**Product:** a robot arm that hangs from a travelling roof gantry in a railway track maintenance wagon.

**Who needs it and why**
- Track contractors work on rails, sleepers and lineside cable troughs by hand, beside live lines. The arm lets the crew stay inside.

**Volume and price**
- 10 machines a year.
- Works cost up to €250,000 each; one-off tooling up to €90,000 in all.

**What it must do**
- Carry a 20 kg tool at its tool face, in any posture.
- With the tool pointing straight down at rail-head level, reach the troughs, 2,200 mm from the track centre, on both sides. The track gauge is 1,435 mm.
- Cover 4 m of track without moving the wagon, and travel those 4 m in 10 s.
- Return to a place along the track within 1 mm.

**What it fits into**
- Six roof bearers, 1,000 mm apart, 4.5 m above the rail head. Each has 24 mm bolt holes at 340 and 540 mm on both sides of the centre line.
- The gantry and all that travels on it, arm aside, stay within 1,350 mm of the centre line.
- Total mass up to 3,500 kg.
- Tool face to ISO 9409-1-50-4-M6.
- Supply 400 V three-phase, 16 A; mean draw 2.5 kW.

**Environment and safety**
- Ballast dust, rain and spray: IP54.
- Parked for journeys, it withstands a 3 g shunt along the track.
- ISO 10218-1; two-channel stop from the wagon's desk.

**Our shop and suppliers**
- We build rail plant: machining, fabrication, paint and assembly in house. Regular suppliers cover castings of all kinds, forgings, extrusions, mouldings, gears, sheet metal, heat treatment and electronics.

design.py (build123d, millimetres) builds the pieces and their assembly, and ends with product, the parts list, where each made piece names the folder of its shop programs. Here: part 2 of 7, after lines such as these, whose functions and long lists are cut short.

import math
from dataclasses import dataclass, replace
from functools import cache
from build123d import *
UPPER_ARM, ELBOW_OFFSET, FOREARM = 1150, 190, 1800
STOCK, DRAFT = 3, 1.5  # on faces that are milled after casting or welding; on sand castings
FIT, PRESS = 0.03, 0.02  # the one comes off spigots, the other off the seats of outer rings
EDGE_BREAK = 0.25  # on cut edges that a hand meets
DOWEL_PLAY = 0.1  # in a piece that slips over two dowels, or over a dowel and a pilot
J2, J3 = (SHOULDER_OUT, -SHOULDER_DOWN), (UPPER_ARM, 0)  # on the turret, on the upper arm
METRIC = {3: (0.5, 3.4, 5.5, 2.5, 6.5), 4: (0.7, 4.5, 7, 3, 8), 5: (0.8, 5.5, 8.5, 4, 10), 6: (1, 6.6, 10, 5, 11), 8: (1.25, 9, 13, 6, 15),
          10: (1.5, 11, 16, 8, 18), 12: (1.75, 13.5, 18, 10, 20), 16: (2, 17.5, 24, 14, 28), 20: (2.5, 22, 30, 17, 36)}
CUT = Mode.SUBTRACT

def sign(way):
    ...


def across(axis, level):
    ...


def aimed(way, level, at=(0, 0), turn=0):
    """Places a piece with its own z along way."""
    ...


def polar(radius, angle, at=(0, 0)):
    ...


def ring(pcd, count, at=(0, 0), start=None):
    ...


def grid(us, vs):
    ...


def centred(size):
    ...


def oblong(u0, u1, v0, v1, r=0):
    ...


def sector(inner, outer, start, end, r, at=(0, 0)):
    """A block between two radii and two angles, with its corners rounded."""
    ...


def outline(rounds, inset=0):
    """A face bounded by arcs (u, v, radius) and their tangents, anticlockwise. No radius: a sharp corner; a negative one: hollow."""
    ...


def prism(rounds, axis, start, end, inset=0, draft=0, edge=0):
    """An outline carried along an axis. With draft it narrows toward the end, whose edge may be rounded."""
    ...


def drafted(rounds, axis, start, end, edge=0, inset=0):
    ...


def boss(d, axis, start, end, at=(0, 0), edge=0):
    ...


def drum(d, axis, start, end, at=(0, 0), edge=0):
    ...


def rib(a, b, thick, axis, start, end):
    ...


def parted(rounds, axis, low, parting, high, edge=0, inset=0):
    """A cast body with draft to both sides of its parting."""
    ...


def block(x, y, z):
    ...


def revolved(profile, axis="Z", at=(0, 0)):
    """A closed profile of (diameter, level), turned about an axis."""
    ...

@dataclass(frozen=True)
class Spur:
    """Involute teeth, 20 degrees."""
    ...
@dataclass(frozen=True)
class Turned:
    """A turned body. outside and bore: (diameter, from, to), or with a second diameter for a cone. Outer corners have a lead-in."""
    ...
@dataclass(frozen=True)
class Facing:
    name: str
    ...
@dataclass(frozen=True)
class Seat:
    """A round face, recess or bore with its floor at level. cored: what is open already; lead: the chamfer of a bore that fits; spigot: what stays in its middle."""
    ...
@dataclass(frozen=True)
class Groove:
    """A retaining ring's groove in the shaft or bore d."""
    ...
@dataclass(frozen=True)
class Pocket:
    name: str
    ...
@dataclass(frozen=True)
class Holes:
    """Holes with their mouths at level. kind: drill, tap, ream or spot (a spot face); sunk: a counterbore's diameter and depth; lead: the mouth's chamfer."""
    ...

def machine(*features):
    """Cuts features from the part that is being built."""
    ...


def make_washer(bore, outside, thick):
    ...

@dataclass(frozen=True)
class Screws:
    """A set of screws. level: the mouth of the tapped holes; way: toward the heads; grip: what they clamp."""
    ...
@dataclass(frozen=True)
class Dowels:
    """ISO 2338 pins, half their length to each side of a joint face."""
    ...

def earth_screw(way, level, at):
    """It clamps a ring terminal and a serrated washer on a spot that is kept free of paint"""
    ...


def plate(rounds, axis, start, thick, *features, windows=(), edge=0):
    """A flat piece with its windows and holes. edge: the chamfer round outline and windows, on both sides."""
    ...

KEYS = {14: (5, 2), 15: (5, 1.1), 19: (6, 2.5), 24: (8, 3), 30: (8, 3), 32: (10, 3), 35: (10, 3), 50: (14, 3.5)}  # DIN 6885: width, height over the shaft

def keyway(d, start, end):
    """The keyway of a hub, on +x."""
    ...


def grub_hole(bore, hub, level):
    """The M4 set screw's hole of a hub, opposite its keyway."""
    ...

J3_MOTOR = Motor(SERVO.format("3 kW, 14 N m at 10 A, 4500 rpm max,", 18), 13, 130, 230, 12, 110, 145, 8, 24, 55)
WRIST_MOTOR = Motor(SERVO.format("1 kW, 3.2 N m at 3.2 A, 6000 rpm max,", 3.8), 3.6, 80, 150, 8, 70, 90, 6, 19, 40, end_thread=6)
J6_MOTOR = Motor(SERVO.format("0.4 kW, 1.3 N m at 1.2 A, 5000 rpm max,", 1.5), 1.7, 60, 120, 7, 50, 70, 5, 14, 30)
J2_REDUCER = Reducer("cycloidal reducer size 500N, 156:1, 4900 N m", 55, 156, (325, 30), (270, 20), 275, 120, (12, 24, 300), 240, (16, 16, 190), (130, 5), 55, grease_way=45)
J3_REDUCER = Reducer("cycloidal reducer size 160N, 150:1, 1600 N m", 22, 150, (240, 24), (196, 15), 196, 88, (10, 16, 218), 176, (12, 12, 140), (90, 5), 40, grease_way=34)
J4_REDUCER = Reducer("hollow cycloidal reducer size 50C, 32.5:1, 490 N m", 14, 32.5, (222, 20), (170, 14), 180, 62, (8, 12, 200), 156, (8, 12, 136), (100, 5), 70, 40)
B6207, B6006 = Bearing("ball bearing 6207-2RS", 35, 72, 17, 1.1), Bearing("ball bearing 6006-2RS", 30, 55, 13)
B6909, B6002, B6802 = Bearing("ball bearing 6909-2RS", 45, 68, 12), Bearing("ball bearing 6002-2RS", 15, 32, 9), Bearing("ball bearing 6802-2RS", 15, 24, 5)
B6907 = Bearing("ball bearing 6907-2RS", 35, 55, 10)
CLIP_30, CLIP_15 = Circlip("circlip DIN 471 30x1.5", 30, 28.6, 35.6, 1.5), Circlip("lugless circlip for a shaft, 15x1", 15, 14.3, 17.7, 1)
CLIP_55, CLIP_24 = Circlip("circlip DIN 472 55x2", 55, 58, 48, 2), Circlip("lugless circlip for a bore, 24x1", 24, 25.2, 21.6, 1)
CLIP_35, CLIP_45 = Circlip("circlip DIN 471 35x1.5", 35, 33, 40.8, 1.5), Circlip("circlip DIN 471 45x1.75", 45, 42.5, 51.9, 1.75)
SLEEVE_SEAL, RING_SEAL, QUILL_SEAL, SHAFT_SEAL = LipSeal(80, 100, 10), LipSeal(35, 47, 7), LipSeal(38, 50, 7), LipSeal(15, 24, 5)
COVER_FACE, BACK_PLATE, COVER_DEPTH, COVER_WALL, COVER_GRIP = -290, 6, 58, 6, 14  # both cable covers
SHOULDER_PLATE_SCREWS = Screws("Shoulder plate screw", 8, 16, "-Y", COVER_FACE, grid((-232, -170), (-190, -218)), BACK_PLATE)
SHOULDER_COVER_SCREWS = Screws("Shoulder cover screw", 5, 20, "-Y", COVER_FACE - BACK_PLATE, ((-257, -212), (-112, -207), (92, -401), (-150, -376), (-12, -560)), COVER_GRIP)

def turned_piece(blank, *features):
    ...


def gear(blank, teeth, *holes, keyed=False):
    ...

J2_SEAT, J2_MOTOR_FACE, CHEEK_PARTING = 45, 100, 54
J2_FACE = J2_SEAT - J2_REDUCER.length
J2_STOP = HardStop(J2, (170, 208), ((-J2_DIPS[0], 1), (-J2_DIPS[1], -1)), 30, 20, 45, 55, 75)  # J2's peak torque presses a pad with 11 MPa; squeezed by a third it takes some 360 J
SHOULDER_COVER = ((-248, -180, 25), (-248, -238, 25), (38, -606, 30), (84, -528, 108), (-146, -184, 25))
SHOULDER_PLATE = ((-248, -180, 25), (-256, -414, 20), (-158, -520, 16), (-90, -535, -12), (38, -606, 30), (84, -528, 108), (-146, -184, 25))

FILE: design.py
SHOULDER_WINDOWS = (((90, -532, 80),), ((-135, -272, 30), (-92, -320, 30)), oblong(-174, -118, -485, -456, 5))
SHOULDER_FACETS = ((76, 200, 18, 0), (176, 280, 14, 180), (-236, -200, 15, 45))  # crease, end, fall and direction of the sloping ends, and of the bevel on the upper edge
SHOULDER_COVER_CUTS = (Facing("Rim", "+Y", COVER_FACE - BACK_PLATE, (-280, 200, -645, -150)), SHOULDER_COVER_SCREWS.passing(COVER_DEPTH - COVER_GRIP))


def hood(rounds, rim, top, facets, edge, inset=0):
    """A cover's body from its rim to its top, whose ends slope down from creases; a facet that lies aslant bevels an edge."""
    def slope(crease, end, fall, direction):
        return Rot(0, -direction, 0) * prism([(crease, top + inset), (end, top + inset + fall), (end, top - 1), (crease, top - 1)], "Z", -1000, 1000)

    with BuildPart() as body:
        add(drafted(rounds, "Y", rim, top + inset, inset=inset))
        for facet in (facet for facet in facets if not facet[3] % 180):
            add(slope(*facet), mode=CUT)
        if edge:
            crown = [e for f in body.faces() if f.normal_at().Y < -0.9 for e in f.edges()]
            fillet([e for e in crown if sum(e.is_same(other) for other in crown) == 1], edge)
        for facet in (facet for facet in facets if facet[3] % 180):
            add(slope(*facet), mode=CUT)
    return body.part


def cover_casting(rounds, rim, depth, facets, screws, edge=8, lips=()):
    wall, r = outline(rounds).outer_wire(), METRIC[screws.m][4] / 2 + 4.5
    roots = [tuple(wall.closest_points(Vector(*spot))[0])[:2] for spot in screws.spots]
    with BuildPart() as casting:
        add([hood(rounds, rim + STOCK, rim - depth, facets, edge), *(rib(*lip, 10, "Y", rim - depth / 2, rim - depth) for lip in lips)])
        room = hood(rounds, rim + STOCK, rim - depth, facets, edge - COVER_WALL + 1, COVER_WALL)
        add(room - [drafted([(*spot, r), (*root, r + 1)], "Y", rim - depth, rim + STOCK + 1) for spot, root in zip(screws.spots, roots)], mode=CUT)
    return casting.part


@cache
def shoulder_cover_casting():
    return cover_casting(SHOULDER_COVER, COVER_FACE - BACK_PLATE, COVER_DEPTH, SHOULDER_FACETS, SHOULDER_COVER_SCREWS)


def make_shoulder_cover():
    with BuildPart() as cover:
        add(shoulder_cover_casting())
        machine(*SHOULDER_COVER_CUTS)
    return cover.part


def tie_slots(at, angle, r=3):
    """Two slots that leave a bridge for a cable tie."""
    return tuple(tuple((*polar(8, angle + end, polar(13, angle + side, at)), r) for end in (0, 180)) for side in (90, -90))


SHOULDER_TIE = ((-5, -420), -48)  # place and direction


def make_shoulder_plate():
    return plate(SHOULDER_PLATE, "Y", COVER_FACE - BACK_PLATE, BACK_PLATE, SHOULDER_PLATE_SCREWS.passing(), SHOULDER_COVER_SCREWS.tapped(BACK_PLATE),
                 windows=SHOULDER_WINDOWS + tie_slots(*SHOULDER_TIE), edge=EDGE_BREAK)


# ---------------------------------------------------------------- upper arm
ARM_NEAR, ARM_PARTING, ARM_FAR, ARM_WALL = -255, -138, -122, 14
DISC_D, DISC_FACE, DISC_SKIRT, HUB_WALL = 460, -124, -36, 30
HUB_D, HUB_TOP, J2_HUB_WALL, CLAMP_RING = 276, -152, 45, 10  # the dish rises to a deep hub behind the shoulder cover
J3_SEAT, J3_ANGLES = -30, (12, 219)  # the angle between the links
# J3's stops: at full stretch a steel dog, screwed and dowelled to the upper arm, meets a pad in a channel of the elbow housing; folded, the arm's flank meets a pad beside the duct
J3_DOG_AT, J3_DOG_HALF, J3_OVERRUN = 60, 12, 2  # degrees
J3_DOG_R, J3_DOG_SIZE, J3_PAD_T = 154, 45, 40  # J3's peak torque presses a pad with 9 MPa; squeezed by a third it takes some 160 J
J3_DOG_SPOT = polar(J3_DOG_R, J3_DOG_AT, J3)
J3_DOG = aimed("+Y", ARM_FAR, J3_DOG_SPOT, -J3_DOG_AT)
J3_DOG_SCREWS, J3_DOG_DOWEL = Screws("J3 dog screw", 12, 55, "+Z", 0, grid((0,), (-17, 17)), J3_DOG_SIZE - 13), Dowels("J3 dog dowel", 12, 40, "Z", 0, ((0, 0),))
J3_DOG_HOLES = (J3_DOG_SCREWS.passing(13), J3_DOG_DOWEL.reamed("-Z"))
J3_DOG_SEAT = (Seat("Dog face", "+Y", ARM_FAR, 96, at=J3_DOG_SPOT), replace(J3_DOG_DOWEL, level=ARM_FAR, spots=(J3_DOG_SPOT,)).reamed("+Y"),
               replace(J3_DOG_SCREWS, way="+Y", level=ARM_FAR, spots=tuple(polar(step, J3_DOG_AT - 90, J3_DOG_SPOT) for _, step in J3_DOG_SCREWS.spots)).tapped())
J3_FACE = J3_SEAT - J3_REDUCER.length
ARM_SIDE = ((186, -134, 40), (620, -980, -900), (938, -212, -150), (1150, 35, 170), (500, 2124, -2000), (345, 60, 62), (186, 48, 40))
ARM_WEB = ((0, 0, DISC_D / 2 - 1), (430, 92, 28))
ARM_WINDOWS = (((275, -8, 42), (370, -2, 42)), ((590, 20, 46), (660, 28, 46)), ((830, 48, 50), (930, 56, 50)))  # under the cover
ARM_MOUTH = (-196, -30)  # where the harness enters the shoulder end
ARM_ROOT, LUG_POCKET = oblong(36, 240, -226, 226, 8), sector(142, 198, -7, 7, 11)  # deep ribs tie the hub to the skirt, and carry the stop lug
ROOT_POCKETS = tuple(sector(146, 206, side * angle - 6, side * angle + 6, 8) for angle in (22, 42, 62) for side in (-1, 1))
ARM_FOOT = (ARM_SIDE[0], (345, -90, 40), *ARM_SIDE[-2:])  # the box flares into the disc
ARM_BUTTRESSES = (((0, -146), (176, -150), 17, -240), ((50, 128), (176, 66), 17, -216))  # its side walls run on round the hub: toe, heel, half thickness, top
ROOT_ROOM = ((204, -106, 30), (480, -120, -30), (1340, -200, 30), (1340, 260, 30), (204, 28, 30))  # the walls grow to twice their thickness at the shoulder end
J2_OUTPUT_SCREWS = J2_REDUCER.output_screws("J2 output screw", 80, "-Y", J2_FACE, J2_HUB_WALL + CLAMP_RING)
J3_OUTPUT_SCREWS = J3_REDUCER.output_screws("J3 output screw", 60, "-Y", J3_FACE, HUB_WALL + CLAMP_RING, J3)
# Steel rings spread the class 12.9 screws' 100 kN (J2) and 55 kN (J3) to under 100 MPa on the casting; friction then holds 2.8 times the peak torque and more
J2_CLAMP, J3_CLAMP = (Turned("Z", ((outside, 0, CLAMP_RING),), ((bore, 0, CLAMP_RING),)) for outside, bore in ((220, 150), (162, 112)))
J2_CLAMP_HOLES, J3_CLAMP_HOLES = (unit.output_screws("Output screw", 0, "+Z", 0, CLAMP_RING).passing() for unit in (J2_REDUCER, J3_REDUCER))
J2_OUTLET = Screws("J2 outlet plug", 10, 12, "-Y", J2_FACE - J2_HUB_WALL, ((0, -J2_REDUCER.grease_way),), 0, "ISO4017")  # grease that goes in beside a motor crosses the reducer, and leaves here
J3_OUTLET = Screws("J3 outlet plug", 10, 12, "-Y", J3_FACE - HUB_WALL, ((UPPER_ARM, -J3_REDUCER.grease_way),), 0, "ISO4017")
HUB_LID_SCREWS = Screws("Hub lid screw", 5, 12, "-Y", HUB_TOP + 2, ring(240, 4), 2, "ISO7380")
ARM_COVER = ((196, -122, 26), (620, -980, -918), (1005, -16, 26), (1005, 142, 26), (500, 2124, -2018), (385, 70, 30), (200, 44, 26))
ARM_COVER_DEPTH, ARM_COVER_FACETS = 24, ((-387, -170, 10, 180),)
ARM_COVER_LIP = (212, 57), (366, 81)
ARM_COVER_SCREWS = Screws("Arm cover screw", 6, 20, "-Y", ARM_NEAR, ((186, -122), (189, 44), (470, -58), (470, 90), (720, -44), (720, 102), (950, -32), (950, 140)), 8)
ARM_POSTS = Holes("Cable post", "-Y", ARM_FAR - ARM_WALL, ((275, -2), (625, 42), (925, 48)), 8, 10, "tap")
ARM_EARTH = earth_screw("-Y", ARM_NEAR, (464, -6))
ARM_CLAMP_HOLES = Holes("Clamping hole", "+Y", ARM_FAR, ((385, -20), (580, 0), (580, 40), (670, 10), (820, 30), (820, 70), (930, 82)), 6.6, ARM_WALL, through=True)  # they drain it too
J2_HUB_HOLES = replace(J2_OUTPUT_SCREWS, grip=J2_HUB_WALL).passing()
UPPER_ARM_CUTS = (
    Facing("Cover face", "-Y", ARM_NEAR, (135, 1325, -175, 210)), Seat("Lid recess", "-Y", HUB_TOP + 2, 256, 2.5, cored=215),
    Seat("J2 screw face", "-Y", J2_OUTLET.level, 222, J2_OUTLET.level - HUB_TOP - 1), Seat("J3 screw face", "-Y", J3_FACE - HUB_WALL, 164, at=J3, cored=0),
    replace(J3_OUTPUT_SCREWS, grip=HUB_WALL).passing(), *J2_OUTLET.ported(J2_HUB_WALL - 5), *J3_OUTLET.ported(HUB_WALL - 5),
    HUB_LID_SCREWS.tapped(), ARM_COVER_SCREWS.tapped(ARM_WALL + 2), ARM_EARTH.tapped(ARM_WALL + 2),
    Seat("J2 face", "+Y", J2_FACE, 274), Seat("J2 pilot", "+Y", J2_FACE - 6, J2_REDUCER.pilot[0], 6, lead=1),
    Seat("J3 face", "+Y", J3_FACE, 200, at=J3), Seat("J3 pilot", "+Y", J3_FACE - 6, J3_REDUCER.pilot[0], 6, J3, lead=1), *J3_DOG_SEAT)


@cache
def upper_arm_shell():
    with BuildPart() as shell:
        add([boss(DISC_D, "Y", ARM_PARTING, ARM_PARTING - 6, edge=4), boss(DISC_D, "Y", ARM_PARTING, DISC_SKIRT, edge=3)])
        add(parted(ARM_WEB, "Y", ARM_PARTING - 4, ARM_PARTING, ARM_FAR + 6, 3))
        add(drafted(ARM_WEB, "Y", ARM_PARTING - 5, ARM_PARTING - 0.5, inset=14) - drum(DISC_D + 2, "Y", -200, 0), mode=CUT)
        add([boss(DISC_D - 32, "Y", ARM_PARTING - 7, DISC_FACE, edge=5), boss(DISC_D - 28, "Y", DISC_SKIRT + 1, DISC_FACE + 20, edge=6)], mode=CUT)
        add(revolved([(0, DISC_FACE + 1), (DISC_D - 50, DISC_FACE + 1), (HUB_D, HUB_TOP), (0, HUB_TOP)], "Y"))
        add([boss(268, "Y", DISC_FACE + 10, J2_FACE + STOCK), boss(194, "Y", ARM_PARTING, J3_FACE + STOCK, J3)])
        root = drafted(ARM_ROOT, "Y", DISC_FACE + 10, DISC_SKIRT - 6, 4) & drum(DISC_D - 20, "Y", -200, 0)
        root += drafted(sector(J2_STOP.radii[0] + 2, J2_STOP.radii[1] + 4, -J2_STOP.lug / 2, J2_STOP.lug / 2, 8), "Y", DISC_SKIRT - 7, J2_SEAT - 9, 3)
        pockets = [drafted(LUG_POCKET, "Y", J2_SEAT, DISC_FACE + 22, 5), *(drafted(pocket, "Y", DISC_SKIRT, DISC_FACE + 22, 5) for pocket in ROOT_POCKETS)]
        add(root - [boss(296, "Y", DISC_SKIRT, J2_FACE - 2, edge=8), *pockets])
        for angle in (90, 150, 210, 270):
            add(rib(polar(125, angle), polar(214, angle), 16, "Y", DISC_FACE + 10, J2_FACE - 4))
        add([rib(polar(140, 125), polar(210, 125), 18, "Y", DISC_FACE + 1, HUB_TOP - 12), boss(50, "Y", DISC_FACE + 1, HUB_TOP - 16, polar(203, 121), 4)])  # zero-mark rib
        add(boss(86, "Y", ARM_PARTING, ARM_FAR + STOCK, J3_DOG_SPOT))
        add(rib((318, 130), (338, 192), 26, "Y", ARM_PARTING, ARM_PARTING - 12) + rib((318, 130), (338, 192), 26, "Y", ARM_PARTING, ARM_FAR))  # transport lock lug
        add([drafted(ARM_SIDE, "Y", ARM_PARTING, ARM_NEAR - STOCK, 15), drafted(ARM_SIDE, "Y", ARM_PARTING, ARM_FAR, 12)])
        flare = loft([across("Y", y) * outline(ARM_FOOT, inset) for y, inset in ((DISC_FACE + 2, -14), (ARM_PARTING - 18, 2))], ruled=True, mode=Mode.PRIVATE)
        add(flare & drum(DISC_D - 20, "Y", -200, 0))
        buttresses = [loft([across("Y", DISC_FACE) * outline(((*toe, half + 8), (*heel, half + 8))), across("Y", top) * outline(((heel[0] - 12, heel[1] + (toe[1] - heel[1]) * 12 / (heel[0] - toe[0]), half), (*heel, half)))],
                           ruled=True, mode=Mode.PRIVATE) for toe, heel, half, top in ARM_BUTTRESSES]
        add([buttress - boss(HUB_D - 10, "Y", ARM_NEAR, DISC_FACE) for buttress in buttresses])
        add(boss(216, "Y", HUB_TOP - 1, J2_OUTLET.level - STOCK), mode=CUT)
    return shell.part


def upper_arm_openings():
    return (*ARM_WINDOWS, ((*J3, 100), (UPPER_ARM - 10, 55, 95)))


@cache
def upper_arm_room():
    with BuildPart() as room:
        add(drafted(ARM_SIDE, "Y", ARM_FAR - ARM_WALL, ARM_NEAR + ARM_WALL, 5, ARM_WALL))
        add(drafted(ROOT_ROOM, "Y", ARM_FAR, ARM_NEAR), mode=Mode.INTERSECT)
        add([boss(190, "Y", ARM_FAR, J3_FACE - HUB_WALL - STOCK, J3, 3), drafted([(*spot, 16) for spot in J3_DOG_SEAT[-1].spots], "Y", ARM_FAR, ARM_FAR - 40, 4)], mode=CUT)
        for opening in upper_arm_openings():
            add(drafted(opening, "Y", ARM_NEAR + 2 * ARM_WALL, ARM_NEAR - STOCK))
        add(prism(((ARM_MOUTH[0], ARM_MOUTH[1] - 10, 34), (ARM_MOUTH[0], ARM_MOUTH[1] + 25, 34)), "X", 140, 190))
    return room.part


def make_upper_arm():
    with BuildPart() as arm:
        add(upper_arm_shell())
        add(upper_arm_room(), mode=CUT)
        machine(*UPPER_ARM_CUTS, J2_HUB_HOLES, ARM_POSTS, ARM_CLAMP_HOLES)
    return arm.part


@cache
def arm_cover_casting():
    return cover_casting(ARM_COVER, ARM_NEAR, ARM_COVER_DEPTH, ARM_COVER_FACETS, ARM_COVER_SCREWS, lips=[ARM_COVER_LIP])


ARM_COVER_CUTS = (Facing("Rim", "+Y", ARM_NEAR, (165, 1035, -152, 172)), ARM_COVER_SCREWS.passing(ARM_COVER_DEPTH - 8))


def make_arm_cover():
    with BuildPart() as cover:
        add(arm_cover_casting())
        machine(*ARM_COVER_CUTS)
    return cover.part


def make_hub_lid():
    return plate(((0, 0, 127),), "Y", HUB_TOP, 2, HUB_LID_SCREWS.passing())


def make_j2_clamp_ring():
    return turned_piece(J2_CLAMP, J2_CLAMP_HOLES)


def make_j3_clamp_ring():
    return turned_piece(J3_CLAMP, J3_CLAMP_HOLES)


def make_j3_stop_dog():
    """Square bar, mitred so that both ends point at J3's axis, which lies toward -x."""
    inner, outer = ((x, (J3_DOG_R + x) * math.tan(math.radians(J3_DOG_HALF))) for x in centred(J3_DOG_SIZE))
    return plate(((inner[0], -inner[1]), (outer[0], -outer[1]), outer, inner), "Z", 0, J3_DOG_SIZE, *J3_DOG_HOLES)


# ---------------------------------------------------------------- elbow housing
ELBOW_HALF, ELBOW_WALL, ELBOW_FRONT, J3_MOTOR_FACE = 104, 9, 385, 16
ELBOW_SIDE = ((30, 62, 156), (0, 0, 141), (-160, -270, -160), (75, -268, 52), (364.5, -294, 26), (364.5, -28, 26), (265, 50, 50))
ELBOW_HORN = ((190, 90, 20), (312, 60, 22), (304, 212, 18), (232, 226, 18))
HORN_HOLLOW = ((222, 140, 14), (304, 128, 14), (303, 208, 10), (236, 217, 10))
ELBOW_HEEL = ((-136, -44, 9), (-90, -70, 9), (-90, 122, 9), (-134, 106, 9))
ELBOW_NOTCH = ((-200, -190, 8), (-64, -52, 8), (-86, 230, 8), (-200, 230, 8))  # the J3 motor's recess is open to the rear
ELBOW_DUCT, ELBOW_PASSAGE = ((138, -222, 30), (238, -222, 30), (238, -200, 30), (138, -204, 30)), ((172, -210, 26), (204, -210, 26))
ELBOW_HATCH, HATCH_D = (120, -218), 130  # reaches the wrist motors' plugs
ELBOW_OPENING = oblong(-91, 91, -262, -62, 10)
J3_CASE_SCREWS = J3_REDUCER.case_screws("J3 case screw", 45, "-Y", J3_SEAT)
J3_MOTOR_SCREWS = J3_MOTOR.screws("J3 motor screw", 25, "+Y", J3_MOTOR_FACE)
J3_CHANNEL_D, J3_CHANNEL_FLOOR, J3_BLOCK_T = 372, ARM_FAR + J3_DOG_SIZE + 3, 32


@dataclass(frozen=True)
class PadSeat:
    """A J3 pad's place. Its face lies along angle, offset from J3's axis, with its middle at the lever's end; way leads on behind it."""
    angle: float
    way: int
    offset: float
    lever: float
    floor: float

    def behind(self, along, step):
        return polar(self.offset + step, self.angle + 90 * self.way, polar(self.lever + along, self.angle))

    def block(self, alongs, steps):
        return [(*self.behind(along, step), r) for along, step, r in oblong(*alongs, *steps, 6)][::self.way]

    @property
    def screw(self):
        return Screws("J3 stop screw", 6, 25, "-Y", self.floor, (self.behind(0, J3_PAD_T - 12),), 13)


ARM_FLANK, (_, HUB_RISE, HUB_R) = 10, ARM_SIDE[3]  # the upper arm's flank leaves the round of its elbow end at this angle
FOLDED_PAD = PadSeat(J3_ANGLES[0] - J3_OVERRUN + ARM_FLANK, -1, HUB_R + polar(HUB_RISE, ARM_FLANK)[0], 200, ARM_FAR - 13)
STRETCHED_PAD = PadSeat(J3_ANGLES[1] + J3_OVERRUN + J3_DOG_AT + J3_DOG_HALF - 180, 1, 0, J3_DOG_R, J3_CHANNEL_FLOOR)
J3_PADS, J3_CHANNEL_START = (FOLDED_PAD, STRETCHED_PAD), J3_ANGLES[0] + J3_DOG_AT - 2 * J3_DOG_HALF - 180
FOLDED_BLOCK = tuple((*FOLDED_PAD.behind(along, J3_PAD_T + step), 6) for along, step in ((22, 5.1), (-34, 5.1), (-30, 56), (22, 20)))  # a gusset on the duct
CASE_BOLTS = Screws("Gear case bolt", 12, 90, "+X", ELBOW_FRONT, grid((-82, 82), (-104, 150)), 67)

HOUSING_DOWELS = Dowels("Gear case dowel", 8, 36, "X", ELBOW_FRONT + 6, ((-45, -104), (30, 150)))
ELBOW_PLATE_SCREWS = Screws("Elbow plate screw", 8, 20, "-Y", COVER_FACE, grid((130, 246), (-223, -197)), BACK_PLATE)
HATCH_SCREWS = Screws("Hatch screw", 5, 12, "+Y", ELBOW_HALF + 2, ring(HATCH_D + 20, 4, ELBOW_HATCH), 2, "ISO7380")
J3_PLUGS = Screws("J3 grease plug", 10, 12, "+Y", J3_MOTOR_FACE, ring(160, 2, start=90), 0, "ISO4017")
ELBOW_POST = Holes("Cable post", "+Y", ELBOW_WALL + 12 - ELBOW_HALF, ((95, -222),), 8, 13, "tap")


def below(holes):
    """Holes of the wrist drive, as the elbow housing has them."""
    return replace(holes, level=ELBOW_FRONT, spots=tuple((y, z - ELBOW_OFFSET) for y, z in holes.spots))


ELBOW_CUTS = (
    Seat("Motor face", "+Y", J3_MOTOR_FACE, 186, cored=96), Seat("Motor pilot", "+Y", J3_SEAT + 17, J3_MOTOR.pilot, J3_MOTOR_FACE - J3_SEAT - 17, cored=96, lead=1),
    Seat("Hatch face", "+Y", ELBOW_HALF + 2, HATCH_D + 46, at=ELBOW_HATCH, cored=HATCH_D - 10), J3_MOTOR_SCREWS.tapped(), HATCH_SCREWS.tapped(12), J3_PLUGS.tapped(28),
    Seat("Reducer face", "-Y", J3_SEAT, 244, cored=180), Seat("Reducer bore", "-Y", J3_SEAT + 17, J3_REDUCER.spigot[0], 17, cored=178, lead=1),
    Facing("Duct face", "-Y", COVER_FACE, (100, 274, -258, -162)),
    J3_CASE_SCREWS.tapped(), STRETCHED_PAD.screw.tapped(), ELBOW_PLATE_SCREWS.tapped(),
    Facing("Front face", "+X", ELBOW_FRONT, (-108, 108, -324, 2), 6), below(CASE_BOLTS.tapped()), below(replace(HOUSING_DOWELS.reamed("+X", DOWEL_PLAY), depth=13)))


@cache
def elbow_housing_shell():
    with BuildPart() as shell:
        add([drafted(ELBOW_SIDE, "Y", 0, -ELBOW_HALF, 6), drafted(ELBOW_SIDE, "Y", 0, ELBOW_HALF, 15)])
        add([drafted(ELBOW_HORN, "Y", 0, 4 - ELBOW_HALF, 6), drafted(ELBOW_HORN, "Y", 0, 12, 6)])
        add(drafted(HORN_HOLLOW, "Y", 13, 14 - ELBOW_HALF, 4), mode=CUT)
        add([drafted(ELBOW_HEEL, "Y", 0, end, 3) for end in (-ELBOW_HALF, 10)])
        heel = (STRETCHED_PAD.behind(-54, J3_PAD_T + 10), STRETCHED_PAD.behind(250, J3_PAD_T + 10), polar(400, J3_CHANNEL_START), polar(100, J3_CHANNEL_START))
        add(boss(J3_CHANNEL_D, "Y", -ELBOW_HALF - 1, J3_CHANNEL_FLOOR, edge=3) - prism(heel, "Y", ARM_FAR, 0), mode=CUT)
        add(drafted(STRETCHED_PAD.block((0, 70), (-32, 30)), "Y", -ELBOW_HALF - 1, J3_CHANNEL_FLOOR), mode=CUT)
        add([parted(STRETCHED_PAD.block((-34, 27), (0, J3_PAD_T + 10)), "Y", J3_CHANNEL_FLOOR, 0, 10),  # a ledge under each pad, and a block behind it
             parted(STRETCHED_PAD.block((-34, 26), (J3_PAD_T - 1.9, J3_PAD_T + J3_BLOCK_T)), "Y", J3_CHANNEL_FLOOR - J3_DOG_SIZE, 0, 10, 2),
             drafted(FOLDED_PAD.block((-27, 27), (15, J3_PAD_T + 10)), "Y", 4 - ELBOW_HALF, FOLDED_PAD.floor),
             drafted(FOLDED_BLOCK, "Y", 4 - ELBOW_HALF, FOLDED_PAD.floor - J3_DOG_SIZE - 2, 2)])
        add(drafted(ELBOW_NOTCH, "Y", ELBOW_HALF + 1, J3_MOTOR_FACE + 12, 4), mode=CUT)
        add([drafted(ELBOW_DUCT, "Y", 8 - ELBOW_HALF, COVER_FACE - STOCK), boss(HATCH_D + 40, "Y", ELBOW_HALF - 4, ELBOW_HALF + 2 + STOCK, ELBOW_HATCH)])
        add([boss(258, "Y", -ELBOW_HALF - 1, J3_SEAT - STOCK, edge=3), boss(J3_REDUCER.spigot[0] - 2 * STOCK, "Y", J3_SEAT - STOCK - 1, J3_SEAT + 19, edge=2)], mode=CUT)
        add([boss(226, "Y", ELBOW_HALF + 1, J3_MOTOR_FACE + STOCK, edge=6), *(boss(J3_MOTOR.pilot - 2 * STOCK, "Y", side * 20, 0) for side in (-1, 1))], mode=CUT)
    return shell.part


@cache
def elbow_housing_room():
    inside = ELBOW_HALF - ELBOW_WALL
    with BuildPart() as room:
        add(parted(ELBOW_SIDE, "Y", -inside, 0, inside, 5, ELBOW_WALL))
        add([prism(((0, 0, 139), (-40, 20, 135)), "Y", -ELBOW_HALF, 14), drum(244, "Y", 0, ELBOW_HALF), prism(ELBOW_NOTCH, "Y", -ELBOW_HALF, ELBOW_HALF, -ELBOW_WALL)], mode=CUT)
        add([block((ELBOW_FRONT - 14, 400), (-ELBOW_HALF, ELBOW_HALF), (-330, 0)), block((-100, -42), (-ELBOW_HALF, 14), (-170, 0))], mode=CUT)
        for y, z in below(CASE_BOLTS.tapped()).spots:
            add(prism(((y, z, 20), (y * 1.2, z, 20)), "X", ELBOW_FRONT, ELBOW_FRONT - 42, edge=5), mode=CUT)
        for spot in below(HOUSING_DOWELS.reamed("+X")).spots:
            add(drum(26, "X", ELBOW_FRONT, ELBOW_FRONT - 24, spot, 4), mode=CUT)
        add(boss(J3_CHANNEL_D + 2 * ELBOW_WALL, "Y", -ELBOW_HALF, J3_CHANNEL_FLOOR + ELBOW_WALL, edge=6), mode=CUT)
        add(drafted(STRETCHED_PAD.block((-34, 46), (10, J3_PAD_T + J3_BLOCK_T + 4)), "Y", -ELBOW_HALF, J3_CHANNEL_FLOOR + 23, 3), mode=CUT)
        add(boss(30, "Y", -ELBOW_HALF, ELBOW_POST.level, ELBOW_POST.spots[0]), mode=CUT)
        add([prism(ELBOW_OPENING, "X", 300, ELBOW_FRONT + 8), boss(HATCH_D, "Y", 60, ELBOW_HALF + 2 + STOCK, ELBOW_HATCH), prism(ELBOW_PASSAGE, "Y", -60, COVER_FACE - STOCK)])
        add(drafted(ELBOW_DUCT, "Y", -60, COVER_FACE + 25, 5, ELBOW_WALL))
        add(prism(((-22, 56, 26), (22, 56, 26)), "Z", -135, -96))  # for the J3 motor's leads
    return room.part


def make_elbow_housing():
    with BuildPart() as housing:
        add(elbow_housing_shell())
        add(elbow_housing_room(), mode=CUT)
        machine(*ELBOW_CUTS, ELBOW_POST, FOLDED_PAD.screw.tapped())
    return housing.part


ELBOW_COVER = ((-98, 122, 24), (-92, -42, 30), (-42, -188, 36), (20, -218, 38), (260, -236, 20), (252, -152, 20), (250, -84, -32), (92, -4, 130), (104, 140, 24))
ELBOW_FACETS = ((150, 290, 12, 0),)
ELBOW_COVER_SCREWS = Screws("Elbow cover screw", 5, 20, "-Y", COVER_FACE - BACK_PLATE, ((-103, 127), (-62, -194), (80, -240), (206, -10), (107, 147)), COVER_GRIP)
ELBOW_COVER_CUTS = (Facing("Rim", "+Y", COVER_FACE - BACK_PLATE, (-128, 286, -262, 170)), ELBOW_COVER_SCREWS.passing(COVER_DEPTH - COVER_GRIP))
ELBOW_TIE = ((95, -125), 130)


@cache
def elbow_cover_casting():
    return cover_casting(ELBOW_COVER, COVER_FACE - BACK_PLATE, COVER_DEPTH, ELBOW_FACETS, ELBOW_COVER_SCREWS)


def make_elbow_cover():
    with BuildPart() as cover:
        add(elbow_cover_casting())
        machine(*ELBOW_COVER_CUTS)
    return cover.part


def make_elbow_plate():
    return plate(ELBOW_COVER, "Y", COVER_FACE - BACK_PLATE, BACK_PLATE, ELBOW_PLATE_SCREWS.passing(), ELBOW_COVER_SCREWS.tapped(BACK_PLATE),
                 windows=(((8, -8, 108),), ELBOW_PASSAGE, *tie_slots(*ELBOW_TIE)), edge=EDGE_BREAK)


def make_j3_stop_buffer():
    """About its screw, with its face toward +x."""
    screw = FOLDED_PAD.screw
    return plate(oblong(-12, J3_PAD_T - 12, *centred(J3_DOG_SIZE), 3), "Z", 0, J3_DOG_SIZE, replace(screw, way="+Z", level=0, spots=((0, 0),)).passing(J3_DOG_SIZE - screw.grip))


def make_hatch_lid():
    return plate(((*ELBOW_HATCH, HATCH_D / 2 + 19),), "Y", ELBOW_HALF + 2, 2, HATCH_SCREWS.passing())


MOTOR_PLATE, J4_SEAT, RING_FRONT, SPACER = 12, 485, 577, 55
CASE_BACK, J4_FACE = ELBOW_FRONT + MOTOR_PLATE, J4_SEAT + J4_REDUCER.length
J4_TEETH, J4_WHEEL_TEETH = Spur(2, 24, 53, 73), Spur(2, 71, 440, 456)  # both pairs run in the J4 reducer's grease
J5_TEETH, J5_WHEEL_TEETH = Spur(2, 32, 27, 47), Spur(2, 63, 414, 430)
DRIVE_CENTRES, MOTOR_SPREAD = (J4_TEETH.pitch + J4_WHEEL_TEETH.pitch) / 2, 30
J4_MOTOR_AT, J5_MOTOR_AT = polar(DRIVE_CENTRES, 90 - MOTOR_SPREAD), polar(DRIVE_CENTRES, 90 + MOTOR_SPREAD)
CASE_SECTION, CASE_BOSS = oblong(-ELBOW_HALF, ELBOW_HALF, -128, 174, 22), 232
CASE_ROOM = ((0, 0, 84), (*J4_MOTOR_AT, 42), (*J5_MOTOR_AT, 42))
J4_CASE_SCREWS = J4_REDUCER.case_screws("J4 case screw", 35, "+X", J4_SEAT)
J4_OUTPUT_SCREWS = J4_REDUCER.output_screws("J4 output screw", 35, "+X", J4_FACE, 21)
MOTOR_PLATE_SCREWS = Screws("Motor plate screw", 6, 20, "-X", CASE_BACK, ((0, -106), (0, 150), (-90, -50), (90, -50)), 5)
J4_MOTOR_SCREWS = WRIST_MOTOR.screws("J4 motor screw", 18, "-X", ELBOW_FRONT, J4_MOTOR_AT)
J5_MOTOR_SCREWS = WRIST_MOTOR.screws("J5 motor screw", 18, "-X", ELBOW_FRONT, J5_MOTOR_AT)
J6_MOTOR_SCREWS = J6_MOTOR.screws("J6 motor screw", 70, "-X", ELBOW_FRONT, spacer=SPACER)
MOTOR_PLATE_CUTS = (
    *(Seat("Motor pilot", "-X", CASE_BACK + 0.5, d, MOTOR_PLATE + 0.5, at, d - 2, 0.5) for d, at in ((WRIST_MOTOR.pilot, J4_MOTOR_AT), (WRIST_MOTOR.pilot, J5_MOTOR_AT), (50, (0, 0)))),
    MOTOR_PLATE_SCREWS.passing(7), Holes("Dowel", "-X", ELBOW_FRONT, HOUSING_DOWELS.spots, HOUSING_DOWELS.d + DOWEL_PLAY, MOTOR_PLATE, "ream", True))
J5_HUB = 402
J4_PLUGS = tuple(Screws("J4 grease plug", 10, 10, "+Y", y, (at,), -2, "ISO4026") for y, at in ((CASE_BOSS / 2, (J5_HUB + 7, 0)), (ELBOW_HALF, (430, 82))))  # a key reaches the J5 gear through the first
J4_DRAIN, CASE_RIBS = Screws("J4 drain plug", 10, 12, "-Y", 7 - ELBOW_HALF, ((430, -62),), 0, "ISO4017"), (90, 114)
MOTOR_THREADS = tuple(screws.tapped(MOTOR_PLATE) for screws in (J4_MOTOR_SCREWS, J5_MOTOR_SCREWS, J6_MOTOR_SCREWS))
GEAR_CASE_CUTS = (
    Facing("Back face", "-X", CASE_BACK, (-120, 120, -132, 178)), MOTOR_PLATE_SCREWS.tapped(), replace(HOUSING_DOWELS.reamed("-X"), level=CASE_BACK, depth=13),
    Seat("Reducer face", "+X", J4_SEAT, 234, cored=155), Seat("Reducer bore", "+X", J4_SEAT - 24, J4_REDUCER.spigot[0], 24, cored=155, lead=1),
    J4_CASE_SCREWS.tapped(), CASE_BOLTS.passing(13.5))
J4_DRAIN_CUTS = (Seat("Drain recess", "-Y", J4_DRAIN.level, 44, 13, *J4_DRAIN.spots), J4_DRAIN.tapped(), Holes("Grease way", "-Y", J4_DRAIN.level, J4_DRAIN.spots, 6, 46, through=True))
J4_PORTS = tuple(plug.tapped(plug.level - 82) for plug in J4_PLUGS)


@cache
def gear_case_casting():
    back = CASE_BACK - STOCK
    with BuildPart() as casting:
        add([drafted(CASE_SECTION, "X", back, 465, 7), boss(CASE_BOSS, "X", back, J4_SEAT + STOCK), drafted(CASE_ROOM, "X", 450, 478, 8, -11)])
        add([rib((8 - ELBOW_HALF, z), (-ELBOW_HALF, z), 11, "X", back, 454) for z in CASE_RIBS])
        add([drafted(CASE_ROOM, "X", back, 466, 5), boss(J4_REDUCER.spigot[0] - 8, "X", 450, J4_SEAT + STOCK)], mode=CUT)
    return casting.part


def make_gear_case():
    with BuildPart() as case:
        add(gear_case_casting())
        machine(*GEAR_CASE_CUTS, *J4_DRAIN_CUTS, *J4_PORTS)
    return case.part


def make_motor_plate():
    return plate(CASE_SECTION, "X", ELBOW_FRONT, MOTOR_PLATE, CASE_BOLTS.passing(), *MOTOR_PLATE_CUTS, *MOTOR_THREADS, edge=EDGE_BREAK)


J6_MOTOR_FACE = ELBOW_FRONT - SPACER
MOTOR_SPACER = Turned("X", ((82, J6_MOTOR_FACE, ELBOW_FRONT), (50 - FIT, ELBOW_FRONT, ELBOW_FRONT + 4)), ((J6_MOTOR.pilot, J6_MOTOR_FACE, J6_MOTOR_FACE + 5), (38, J6_MOTOR_FACE + 5, ELBOW_FRONT + 4)))
# Both pinions slide onto their keyed shafts (H6/h6), so that no press loads the motors' bearings. An end screw draws them against the shaft's shoulder: its 10 kN keep that face shut up to 45 N m of tilt, where J4 asks 16.
PINION_BORE, PINION_RECESS, ROTOR_WASHER = (WRIST_MOTOR.shaft, 7, WRIST_MOTOR.reach + 1), 26, 3
ROTOR_SCREWS = Screws("Rotor screw", WRIST_MOTOR.end_thread, 20, "+Z", WRIST_MOTOR.reach, ((0, 0),), 1 + ROTOR_WASHER)
J4_PINION, J5_PINION = (Turned("Z", ((34, 7, teeth.start), (teeth.tip, teeth.start, teeth.end)), (PINION_BORE, (PINION_RECESS, PINION_BORE[2], teeth.end))) for teeth in (J4_TEETH, J5_TEETH))
J5_WHEEL = Turned("Z", ((46, J5_HUB, J5_WHEEL_TEETH.start), (J5_WHEEL_TEETH.tip, J5_WHEEL_TEETH.start, J5_WHEEL_TEETH.end)), ((B6006.bore, J5_HUB, J5_WHEEL_TEETH.end),))
J5_WHEEL_GRUB = grub_hole(B6006.bore, 46, J5_HUB + 7)
J4_GEAR = Turned("Z", ((J4_WHEEL_TEETH.tip, 440, 456),), ((112, 440, 445), (J4_REDUCER.hollow, 445, 453), (J4_REDUCER.core + FIT, 453, 456)))
J4_GEAR_SCREWS = Screws("J4 gear screw", 5, 16, "-Z", 453, ring(55, 6), 8)
J4_INPUT_HOLES = replace(J4_GEAR_SCREWS, level=J4_GEAR_SCREWS.level - J4_SEAT).tapped()
RING_SEAL_SEAT = (RING_SEAL.outside, J4_FACE + 7, J4_FACE + 7 + RING_SEAL.width)  # this seal keeps the gear case's grease out of the forearm
REAR_BEARING, FOREARM_SPIGOT = RING_SEAL_SEAT[2] + 3, 170
RING_GROOVE = CLIP_55.groove(REAR_BEARING + B6907.width)
OUTPUT_RING = Turned("X", ((234, J4_SEAT + 4, RING_FRONT), (FOREARM_SPIGOT - FIT, RING_FRONT, RING_FRONT + 4)),
                     ((225, J4_SEAT + 4, 520), (188, 520, J4_FACE), (J4_REDUCER.pilot[0], J4_FACE, RING_SEAL_SEAT[1]), RING_SEAL_SEAT, (44, RING_SEAL_SEAT[2], REAR_BEARING),
                      (B6907.outside - PRESS, REAR_BEARING, RING_FRONT + 4)))
FOREARM_SCREWS = Screws("Forearm screw", 8, 70, "+X", RING_FRONT, ring(206, 12), 52)


def make_motor_spacer():
    return turned_piece(MOTOR_SPACER, J6_MOTOR_SCREWS.passing())


def make_j4_pinion():
    return gear(J4_PINION, J4_TEETH, keyed=True)


def make_j5_pinion():
    return gear(J5_PINION, J5_TEETH, keyed=True)


def make_j5_gear():
    return gear(J5_WHEEL, J5_WHEEL_TEETH, J5_WHEEL_GRUB, keyed=True)


def make_j4_gear():
    return gear(J4_GEAR, J4_WHEEL_TEETH, J4_GEAR_SCREWS.passing())


def make_output_ring():
    return turned_piece(OUTPUT_RING, RING_GROOVE, J4_OUTPUT_SCREWS.passing(13), FOREARM_SCREWS.tapped())


# ---------------------------------------------------------------- forearm
TUBE_D, TUBE_WALL, TUBE_START, TUBE_END, COLLAR_END, WRIST_BACK = 170, 5, 700, 1325, 668, -252
FOREARM_FRONT, TUBE_BORE = FOREARM + WRIST_BACK, TUBE_D - 2 * TUBE_WALL
WELD_STOCK = 2  # the welded forearm runs in the lathe on its collar and on the cone's front land, and both end faces and pilots are turned on that one axis
# The collar ends in a weld neck of the tube's section. Their butt joint is TIG welded in a jig, right through, from outside and through the collar's bore; it is dressed flush and dye tested
WELD_NECK = (TUBE_D + 8, COLLAR_END, COLLAR_END + 12, TUBE_D)
COLLAR = Turned("X", ((230, RING_FRONT - WELD_STOCK, COLLAR_END), WELD_NECK, (TUBE_D, WELD_NECK[2], TUBE_START)), ((TUBE_BORE, RING_FRONT - WELD_STOCK, TUBE_START),), 1)
COLLAR_CUTS = (Seat("End face", "-X", RING_FRONT, 236, WELD_STOCK, cored=160), Seat("Pilot", "-X", RING_FRONT + 5, FOREARM_SPIGOT, 5, cored=160, lead=1))
COLLAR_SEATS = Holes("Screw seat", "+X", COLLAR_END, FOREARM_SCREWS.spots, METRIC[8][4], COLLAR_END - RING_FRONT - FOREARM_SCREWS.grip, "spot")
QUILL_FLANGE, QUILL_SEAT = 100, FOREARM_FRONT - 8
CHUCK_STEP, CONE_START = 18, TUBE_END - 30  # a step for the jaws
CONE_LAND = (TUBE_D - 2, 1492, FOREARM_FRONT - EDGE_BREAK)
CONE_CHAMFER = (CONE_LAND[0], CONE_LAND[2], FOREARM_FRONT + WELD_STOCK, CONE_LAND[0] - 2 * (WELD_STOCK + EDGE_BREAK))  # facing after welding leaves the edge broken
CONE = Turned("X", ((146, CONE_START, CONE_START + CHUCK_STEP), (TUBE_BORE - 0.4, TUBE_END - 12, TUBE_END), (TUBE_D, TUBE_END, 1338), (TUBE_D, 1338, 1400, 140), (140, 1400, 1492), CONE_LAND, CONE_CHAMFER),
              ((132, CONE_START, 1342), (132, 1342, 1372, 80), (80, 1372, 1515), (56, 1515, FOREARM_FRONT + WELD_STOCK)), 1)
CONE_CUTS = (Seat("End face", "+X", FOREARM_FRONT, TUBE_D + 4, WELD_STOCK, cored=56), Seat("Quill pilot", "+X", QUILL_SEAT, QUILL_FLANGE, FOREARM_FRONT - QUILL_SEAT, cored=56, lead=1))
CONE_POCKETS = tuple(Pocket("Flute", way, sign(way) * 48, (1376, 1484, -30, 30), 12, 30) for way in ("+Y", "+Z", "-Y", "-Z"))
CONE_TURN = 45
WRIST_SCREWS = Screws("Wrist screw", 6, 25, "+X", FOREARM_FRONT, ring(150, 8), 11)
QUILL_SCREWS = Screws("Quill screw", 5, 20, "+X", QUILL_SEAT, ring(78, 4), 12)
PINION_BACK, BIG_BACK, SMALL_BACK, SHIM = 64, 50, 32, 0.5  # mounting distances of the mitre gears; behind each, a shim or spacer is chosen to set it within 0.05
QUILL_END, MID_BEARING = FOREARM - PINION_BACK + 5, 1140
FRONT_CLIP = FOREARM - PINION_BACK - SHIM - CLIP_30.thick
FRONT_BEARING = FRONT_CLIP - B6006.width
QUILL_SEAL_BACK = FRONT_BEARING - 6 - QUILL_SEAL.width
QUILL = Turned("X", ((QUILL_FLANGE - FIT, QUILL_SEAT, FOREARM_FRONT + 4), (66, FOREARM_FRONT + 4, QUILL_END)),
               ((48, QUILL_SEAT, QUILL_SEAL_BACK), (QUILL_SEAL.outside, QUILL_SEAL_BACK, FRONT_BEARING), (B6006.outside - PRESS, FRONT_BEARING, QUILL_END)))
QUILL_GROOVE = CLIP_55.groove(FRONT_CLIP)
SUPPORT_FACE, SUPPORT_T = MID_BEARING + B6907.width + 6, 20
# The mid-span bearing comes in on its shaft, between two circlips. A cone leads it into the support, where it floats endwise and an O-ring keeps it from creeping
SUPPORT_SEAT, SUPPORT_RING, SUPPORT_CORD = (B6907.outside + FIT, SUPPORT_FACE - SUPPORT_T, SUPPORT_FACE - 4), MID_BEARING + B6907.width / 2, 2
SUPPORT_GROOVE = Groove("X", SUPPORT_SEAT[0], 58.4, SUPPORT_RING - 1.3, SUPPORT_RING + 1.3)
SUPPORT = Turned("X", ((TUBE_BORE - 0.3, SUPPORT_FACE - SUPPORT_T, SUPPORT_FACE),), (SUPPORT_SEAT, (SUPPORT_SEAT[0], SUPPORT_SEAT[2], SUPPORT_FACE, 60)))
SUPPORT_HOLES = Holes("Lightening hole", "+X", SUPPORT_FACE, ring(108, 6, start=0), 25, SUPPORT_T, through=True)
SUPPORT_SCREWS = tuple(Screws("Support screw", 5, 16, way, sign(way) * TUBE_BORE / 2, ((SUPPORT_FACE - SUPPORT_T / 2, 0),), TUBE_WALL, "ISO7380") for way in ("+Z", "-Z"))
LUG_PLACES = (790, 1290)
LUG = Turned("Z", ((36, 0, 16),), lead=1.5)
LUG_HOLE = Holes("Clamp thread", "+Z", 16, ((0, 0),), 6, 9, "tap")


def make_forearm_collar():
    return turned_piece(COLLAR, *COLLAR_CUTS, COLLAR_SEATS, FOREARM_SCREWS.passing())


def make_forearm_tube():
    with BuildPart() as tube:
        with BuildSketch(across("X", TUBE_START)):
            Circle(TUBE_D / 2)
            Circle(TUBE_BORE / 2, mode=CUT)
        extrude(amount=TUBE_END - TUBE_START)
        chamfer(tube.edges().filter_by(GeomType.CIRCLE), EDGE_BREAK)
        machine(*(screws.passing() for screws in SUPPORT_SCREWS))
    return tube.part


def make_forearm_cone():
    return turned_piece(CONE, *CONE_CUTS, *CONE_POCKETS, WRIST_SCREWS.tapped(), QUILL_SCREWS.tapped())


def make_quill():
    return turned_piece(QUILL, QUILL_GROOVE, QUILL_SCREWS.passing())


def make_shaft_support():
    return turned_piece(SUPPORT, SUPPORT_GROOVE, SUPPORT_HOLES, *(screws.tapped() for screws in SUPPORT_SCREWS))


def make_support_ring():
    with BuildPart() as cord:
        Torus((SUPPORT_GROOVE.floor - SUPPORT_CORD) / 2, SUPPORT_CORD / 2)
    return cord.part


def make_forearm_lug():
    return turned_piece(LUG, LUG_HOLE)


# ---------------------------------------------------------------- wrist shafts, gears and belts
# Both long shafts are located at the wrist, between shoulders and circlips, and float at their other bearings as the forearm warms.
# Each shaft leaves its grease room through a lip seal, on a hard, ground track; it enters the seal from the air side, with a fitting sleeve over its keyway.
SHAFT_D, STUB_D = B6802.bore, B6006.bore
KEY_SIZES = {SHAFT_D: (3, 12), STUB_D: (7, 18), 50: (9, 50)}  # height and length of the loose keys
HUB_KEY = 8  # key and set screw, from a hub's end
MIDDLE_START, MIDDLE_END, STUB_SPIGOT, STUB_BORE = J5_HUB - 6, FOREARM - SMALL_BACK, 30, 18
REAR_COLLAR, FRONT_COLLAR = (J5_WHEEL_TEETH.end, J5_WHEEL_TEETH.end + 8), (FRONT_BEARING - 16, FRONT_BEARING)
JOURNAL, MIDDLE_BORE, STUB_SEAT, STUB_PRESS = B6907.bore, 30, 30.4, 0.03
MIDDLE_RELIEF = JOURNAL - 0.4  # but for its two journals: the tube's ends swell by 0.035 at most on the stubs, and pass the bearing freely
TUBE_JOINT, REAR_SHANK, REAR_HOLLOW = FRONT_COLLAR[0] - 990, 33, 25  # the rear stub is so long that the tube goes on the lathe
SLIDING_JOURNAL, MID_JOURNAL = (JOURNAL - PRESS, RING_SEAL_SEAT[1] - 10, REAR_BEARING + B6907.width + 8), (JOURNAL, MID_BEARING - 6, MID_BEARING + B6907.width + 6)
MID_CLIPS = (MID_BEARING - CLIP_35.thick, MID_BEARING + B6907.width)
MID_GROOVES = tuple(CLIP_35.groove(x) for x in MID_CLIPS)
PILOT_SEAT, PINION_SPACER = B6802.outside - PRESS / 2, 3
FRONT_PILOT, REAR_PILOT = MIDDLE_END - PINION_SPACER - B6802.width, MIDDLE_START + SHAFT_SEAL.width + 1


def with_cones(journal, behind, ahead):
    """A journal, with a cone up from the diameter behind it and one down to that ahead."""
    d, first, last = journal
    return (behind, first - 3, first, d), journal, (d, last, last + 3, ahead)


def middle_shaft_shape():
    """A drawn tube, turned outside and ground at both ends for the stubs."""
    start, end, (_, first, last) = TUBE_JOINT, FRONT_COLLAR[0], MID_JOURNAL
    a, b, bore = start + STUB_SPIGOT + 1, end - STUB_SPIGOT - 1, MIDDLE_BORE
    inside = ((STUB_SEAT, start, a), (STUB_SEAT, a, a + 2, bore), (bore, a + 2, b - 2), (bore, b - 2, b, STUB_SEAT), (STUB_SEAT, b, end))
    return Turned("X", ((MIDDLE_RELIEF, start, first - 3), *with_cones(MID_JOURNAL, MIDDLE_RELIEF, MIDDLE_RELIEF), (MIDDLE_RELIEF, last + 3, end)), inside, 0.3)


MIDDLE_SHAFT = middle_shaft_shape()
REAR_SPIGOT, FRONT_SPIGOT = (STUB_SEAT + STUB_PRESS, TUBE_JOINT, TUBE_JOINT + STUB_SPIGOT), (STUB_SEAT + STUB_PRESS, FRONT_COLLAR[0] - STUB_SPIGOT, FRONT_COLLAR[0])
REAR_SEAT, FRONT_SEAL_SEAT = (PILOT_SEAT, MIDDLE_START, REAR_PILOT + B6802.width), (SHAFT_SEAL.outside, FRONT_SPIGOT[1], FRONT_SPIGOT[1] + SHAFT_SEAL.width)
QUILL_TRACK = (QUILL_SEAL.shaft, FRONT_COLLAR[0], FRONT_BEARING - 4)
QUILL_LEAD = (QUILL_SEAL.shaft, QUILL_TRACK[2], FRONT_BEARING, QUILL_SEAL.shaft - 3)
REAR_STUB = Turned("X", ((STUB_D - PRESS, MIDDLE_START, REAR_COLLAR[0]), (JOURNAL - 3, REAR_COLLAR[0], REAR_COLLAR[0] + 4, MIDDLE_RELIEF), (MIDDLE_RELIEF, REAR_COLLAR[0] + 4, SLIDING_JOURNAL[1] - 3),
                         *with_cones(SLIDING_JOURNAL, MIDDLE_RELIEF, REAR_SHANK), (REAR_SHANK, SLIDING_JOURNAL[2] + 3, TUBE_JOINT), REAR_SPIGOT),
                   (REAR_SEAT, (22, REAR_SEAT[2], REAR_SEAT[2] + 1), (STUB_BORE, REAR_SEAT[2] + 1, REAR_COLLAR[1] - 1.3), (STUB_BORE, REAR_COLLAR[1] - 1.3, REAR_COLLAR[1], REAR_HOLLOW),
                    (REAR_HOLLOW, REAR_COLLAR[1], REAR_SPIGOT[2])), 0.4)
FRONT_STUB = Turned("X", (FRONT_SPIGOT, QUILL_TRACK, QUILL_LEAD, (STUB_D, FRONT_BEARING, MIDDLE_END)),
                    (FRONT_SEAL_SEAT, (STUB_BORE, FRONT_SEAL_SEAT[2], FRONT_PILOT - 2), (22, FRONT_PILOT - 2, FRONT_PILOT), (PILOT_SEAT, FRONT_PILOT, MIDDLE_END)), 0.4)
STUB_CLIPS, PILOT_CLIP = (J5_HUB - CLIP_30.thick, FRONT_CLIP), FRONT_PILOT + B6802.width
REAR_GROOVES, FRONT_GROOVES = (CLIP_30.groove(STUB_CLIPS[0]),), (CLIP_30.groove(FRONT_CLIP), CLIP_24.groove(PILOT_CLIP))
JAW_HUB, JAW_GAP, JAW_START = 19, 13, 11  # the J6 coupling; the last counts from its motor's flange
INNER_START, INNER_END = J6_MOTOR_FACE + JAW_START + JAW_HUB + JAW_GAP, FOREARM - 15
INNER_SHAFT = Turned("X", ((SHAFT_D, INNER_START, INNER_END),))
STEADIES = (855, 1305)  # two more bearings in the tube: the inner shaft would whirl at 9000 rpm, and runs to 4500
STEADY_CLIPS = (*(x + step for x in STEADIES for step in (-CLIP_15.thick, B6802.width)), FRONT_PILOT - CLIP_15.thick)  # the last locates the shaft
INNER_GROOVES = tuple(CLIP_15.groove(x) for x in STEADY_CLIPS)
INNER_LANDS = tuple((SHAFT_D, *ends) for ends in zip((INNER_START, *STEADY_CLIPS), (*STEADY_CLIPS, INNER_END)))  # the shafting's own skin, ground as sold; its lightly loaded bearings and keyed hubs ask h7
STEADY_RING = Turned("Z", ((MIDDLE_BORE + 0.3, -1, B6802.width + 1),), ((22.6, -1, 0), (B6802.outside, 0, B6802.width), (22.6, B6802.width, B6802.width + 1)), 0.3)  # takes up the drawn bore's scatter
SHAFT_END_WASHER = 1.6
SHAFT_END_SCREW = Screws("Shaft end screw", 5, 12, "+X", INNER_END, ((0, 0),), 0.5 + SHAFT_END_WASHER)
TRUNNION_FACE, TRUNNION_END, HEAD_AXIS = 55, 82, 140
CROSS_SHAFT = Turned("Z", ((SHAFT_D, 15, TRUNNION_END + 30),))
ROLLER_AT, BELT_ROLLER, ROLLER_THROW, ROLLER_HIGH = (HEAD_AXIS / 2, 27), 40, 4, 29  # an eccentric roller on its back tightens the J6 belt


def key_floor(d):
    return d / 2 + KEYS[d][1] - KEY_SIZES[d][0]


def key_seat(way, d, level):
    """A keyway at that level of a shaft; the shaft lies along x, or along z if the keyway faces +X."""
    along, wide = (level - KEY_SIZES[d][1] / 2, level + KEY_SIZES[d][1] / 2), (-KEYS[d][0] / 2, KEYS[d][0] / 2)
    return Pocket("Keyway", way, key_floor(d), wide + along if way == "+X" else along + wide, KEYS[d][0] / 2, d / 2 - key_floor(d))


STUB_KEYS, INNER_KEYS = (J5_HUB + 18, FOREARM - PINION_BACK + 11), (INNER_START + 9, FOREARM - SMALL_BACK + HUB_KEY)
CROSS_KEYS = (SMALL_BACK - HUB_KEY, TRUNNION_END + HUB_KEY)
STUB_KEYWAYS = tuple(key_seat("+Y", STUB_D, x) for x in STUB_KEYS)
INNER_KEYWAYS = tuple(key_seat("+Y", SHAFT_D, x) for x in INNER_KEYS)
CROSS_KEYWAYS = tuple(key_seat("+X", SHAFT_D, z) for z in CROSS_KEYS)


def make_middle_shaft():
    return turned_piece(MIDDLE_SHAFT, *MID_GROOVES)


def make_rear_stub():
    return turned_piece(REAR_STUB, *REAR_GROOVES, STUB_KEYWAYS[0])


def make_front_stub():
    return turned_piece(FRONT_STUB, *FRONT_GROOVES, STUB_KEYWAYS[1])

def make_inner_shaft():
    return turned_piece(INNER_SHAFT, *INNER_GROOVES, *INNER_KEYWAYS, SHAFT_END_SCREW.tapped())


def make_cross_shaft():
    return turned_piece(CROSS_SHAFT, *CROSS_KEYWAYS)


def make_gear_shim():
    with BuildPart() as shim:
        add(make_washer(SHAFT_D + 0.1, 20, SHIM))
        add(keyway(SHAFT_D, 0, SHIM), mode=CUT)
    return shim.part


@cache
def make_key(d):
    """DIN 6885, as it lies on +x in a shaft along z."""
    width, (height, length) = KEYS[d][0], KEY_SIZES[d]
    return prism(((0, (width - length) / 2, width / 2), (0, (length - width) / 2, width / 2)), "X", key_floor(d), key_floor(d) + height)
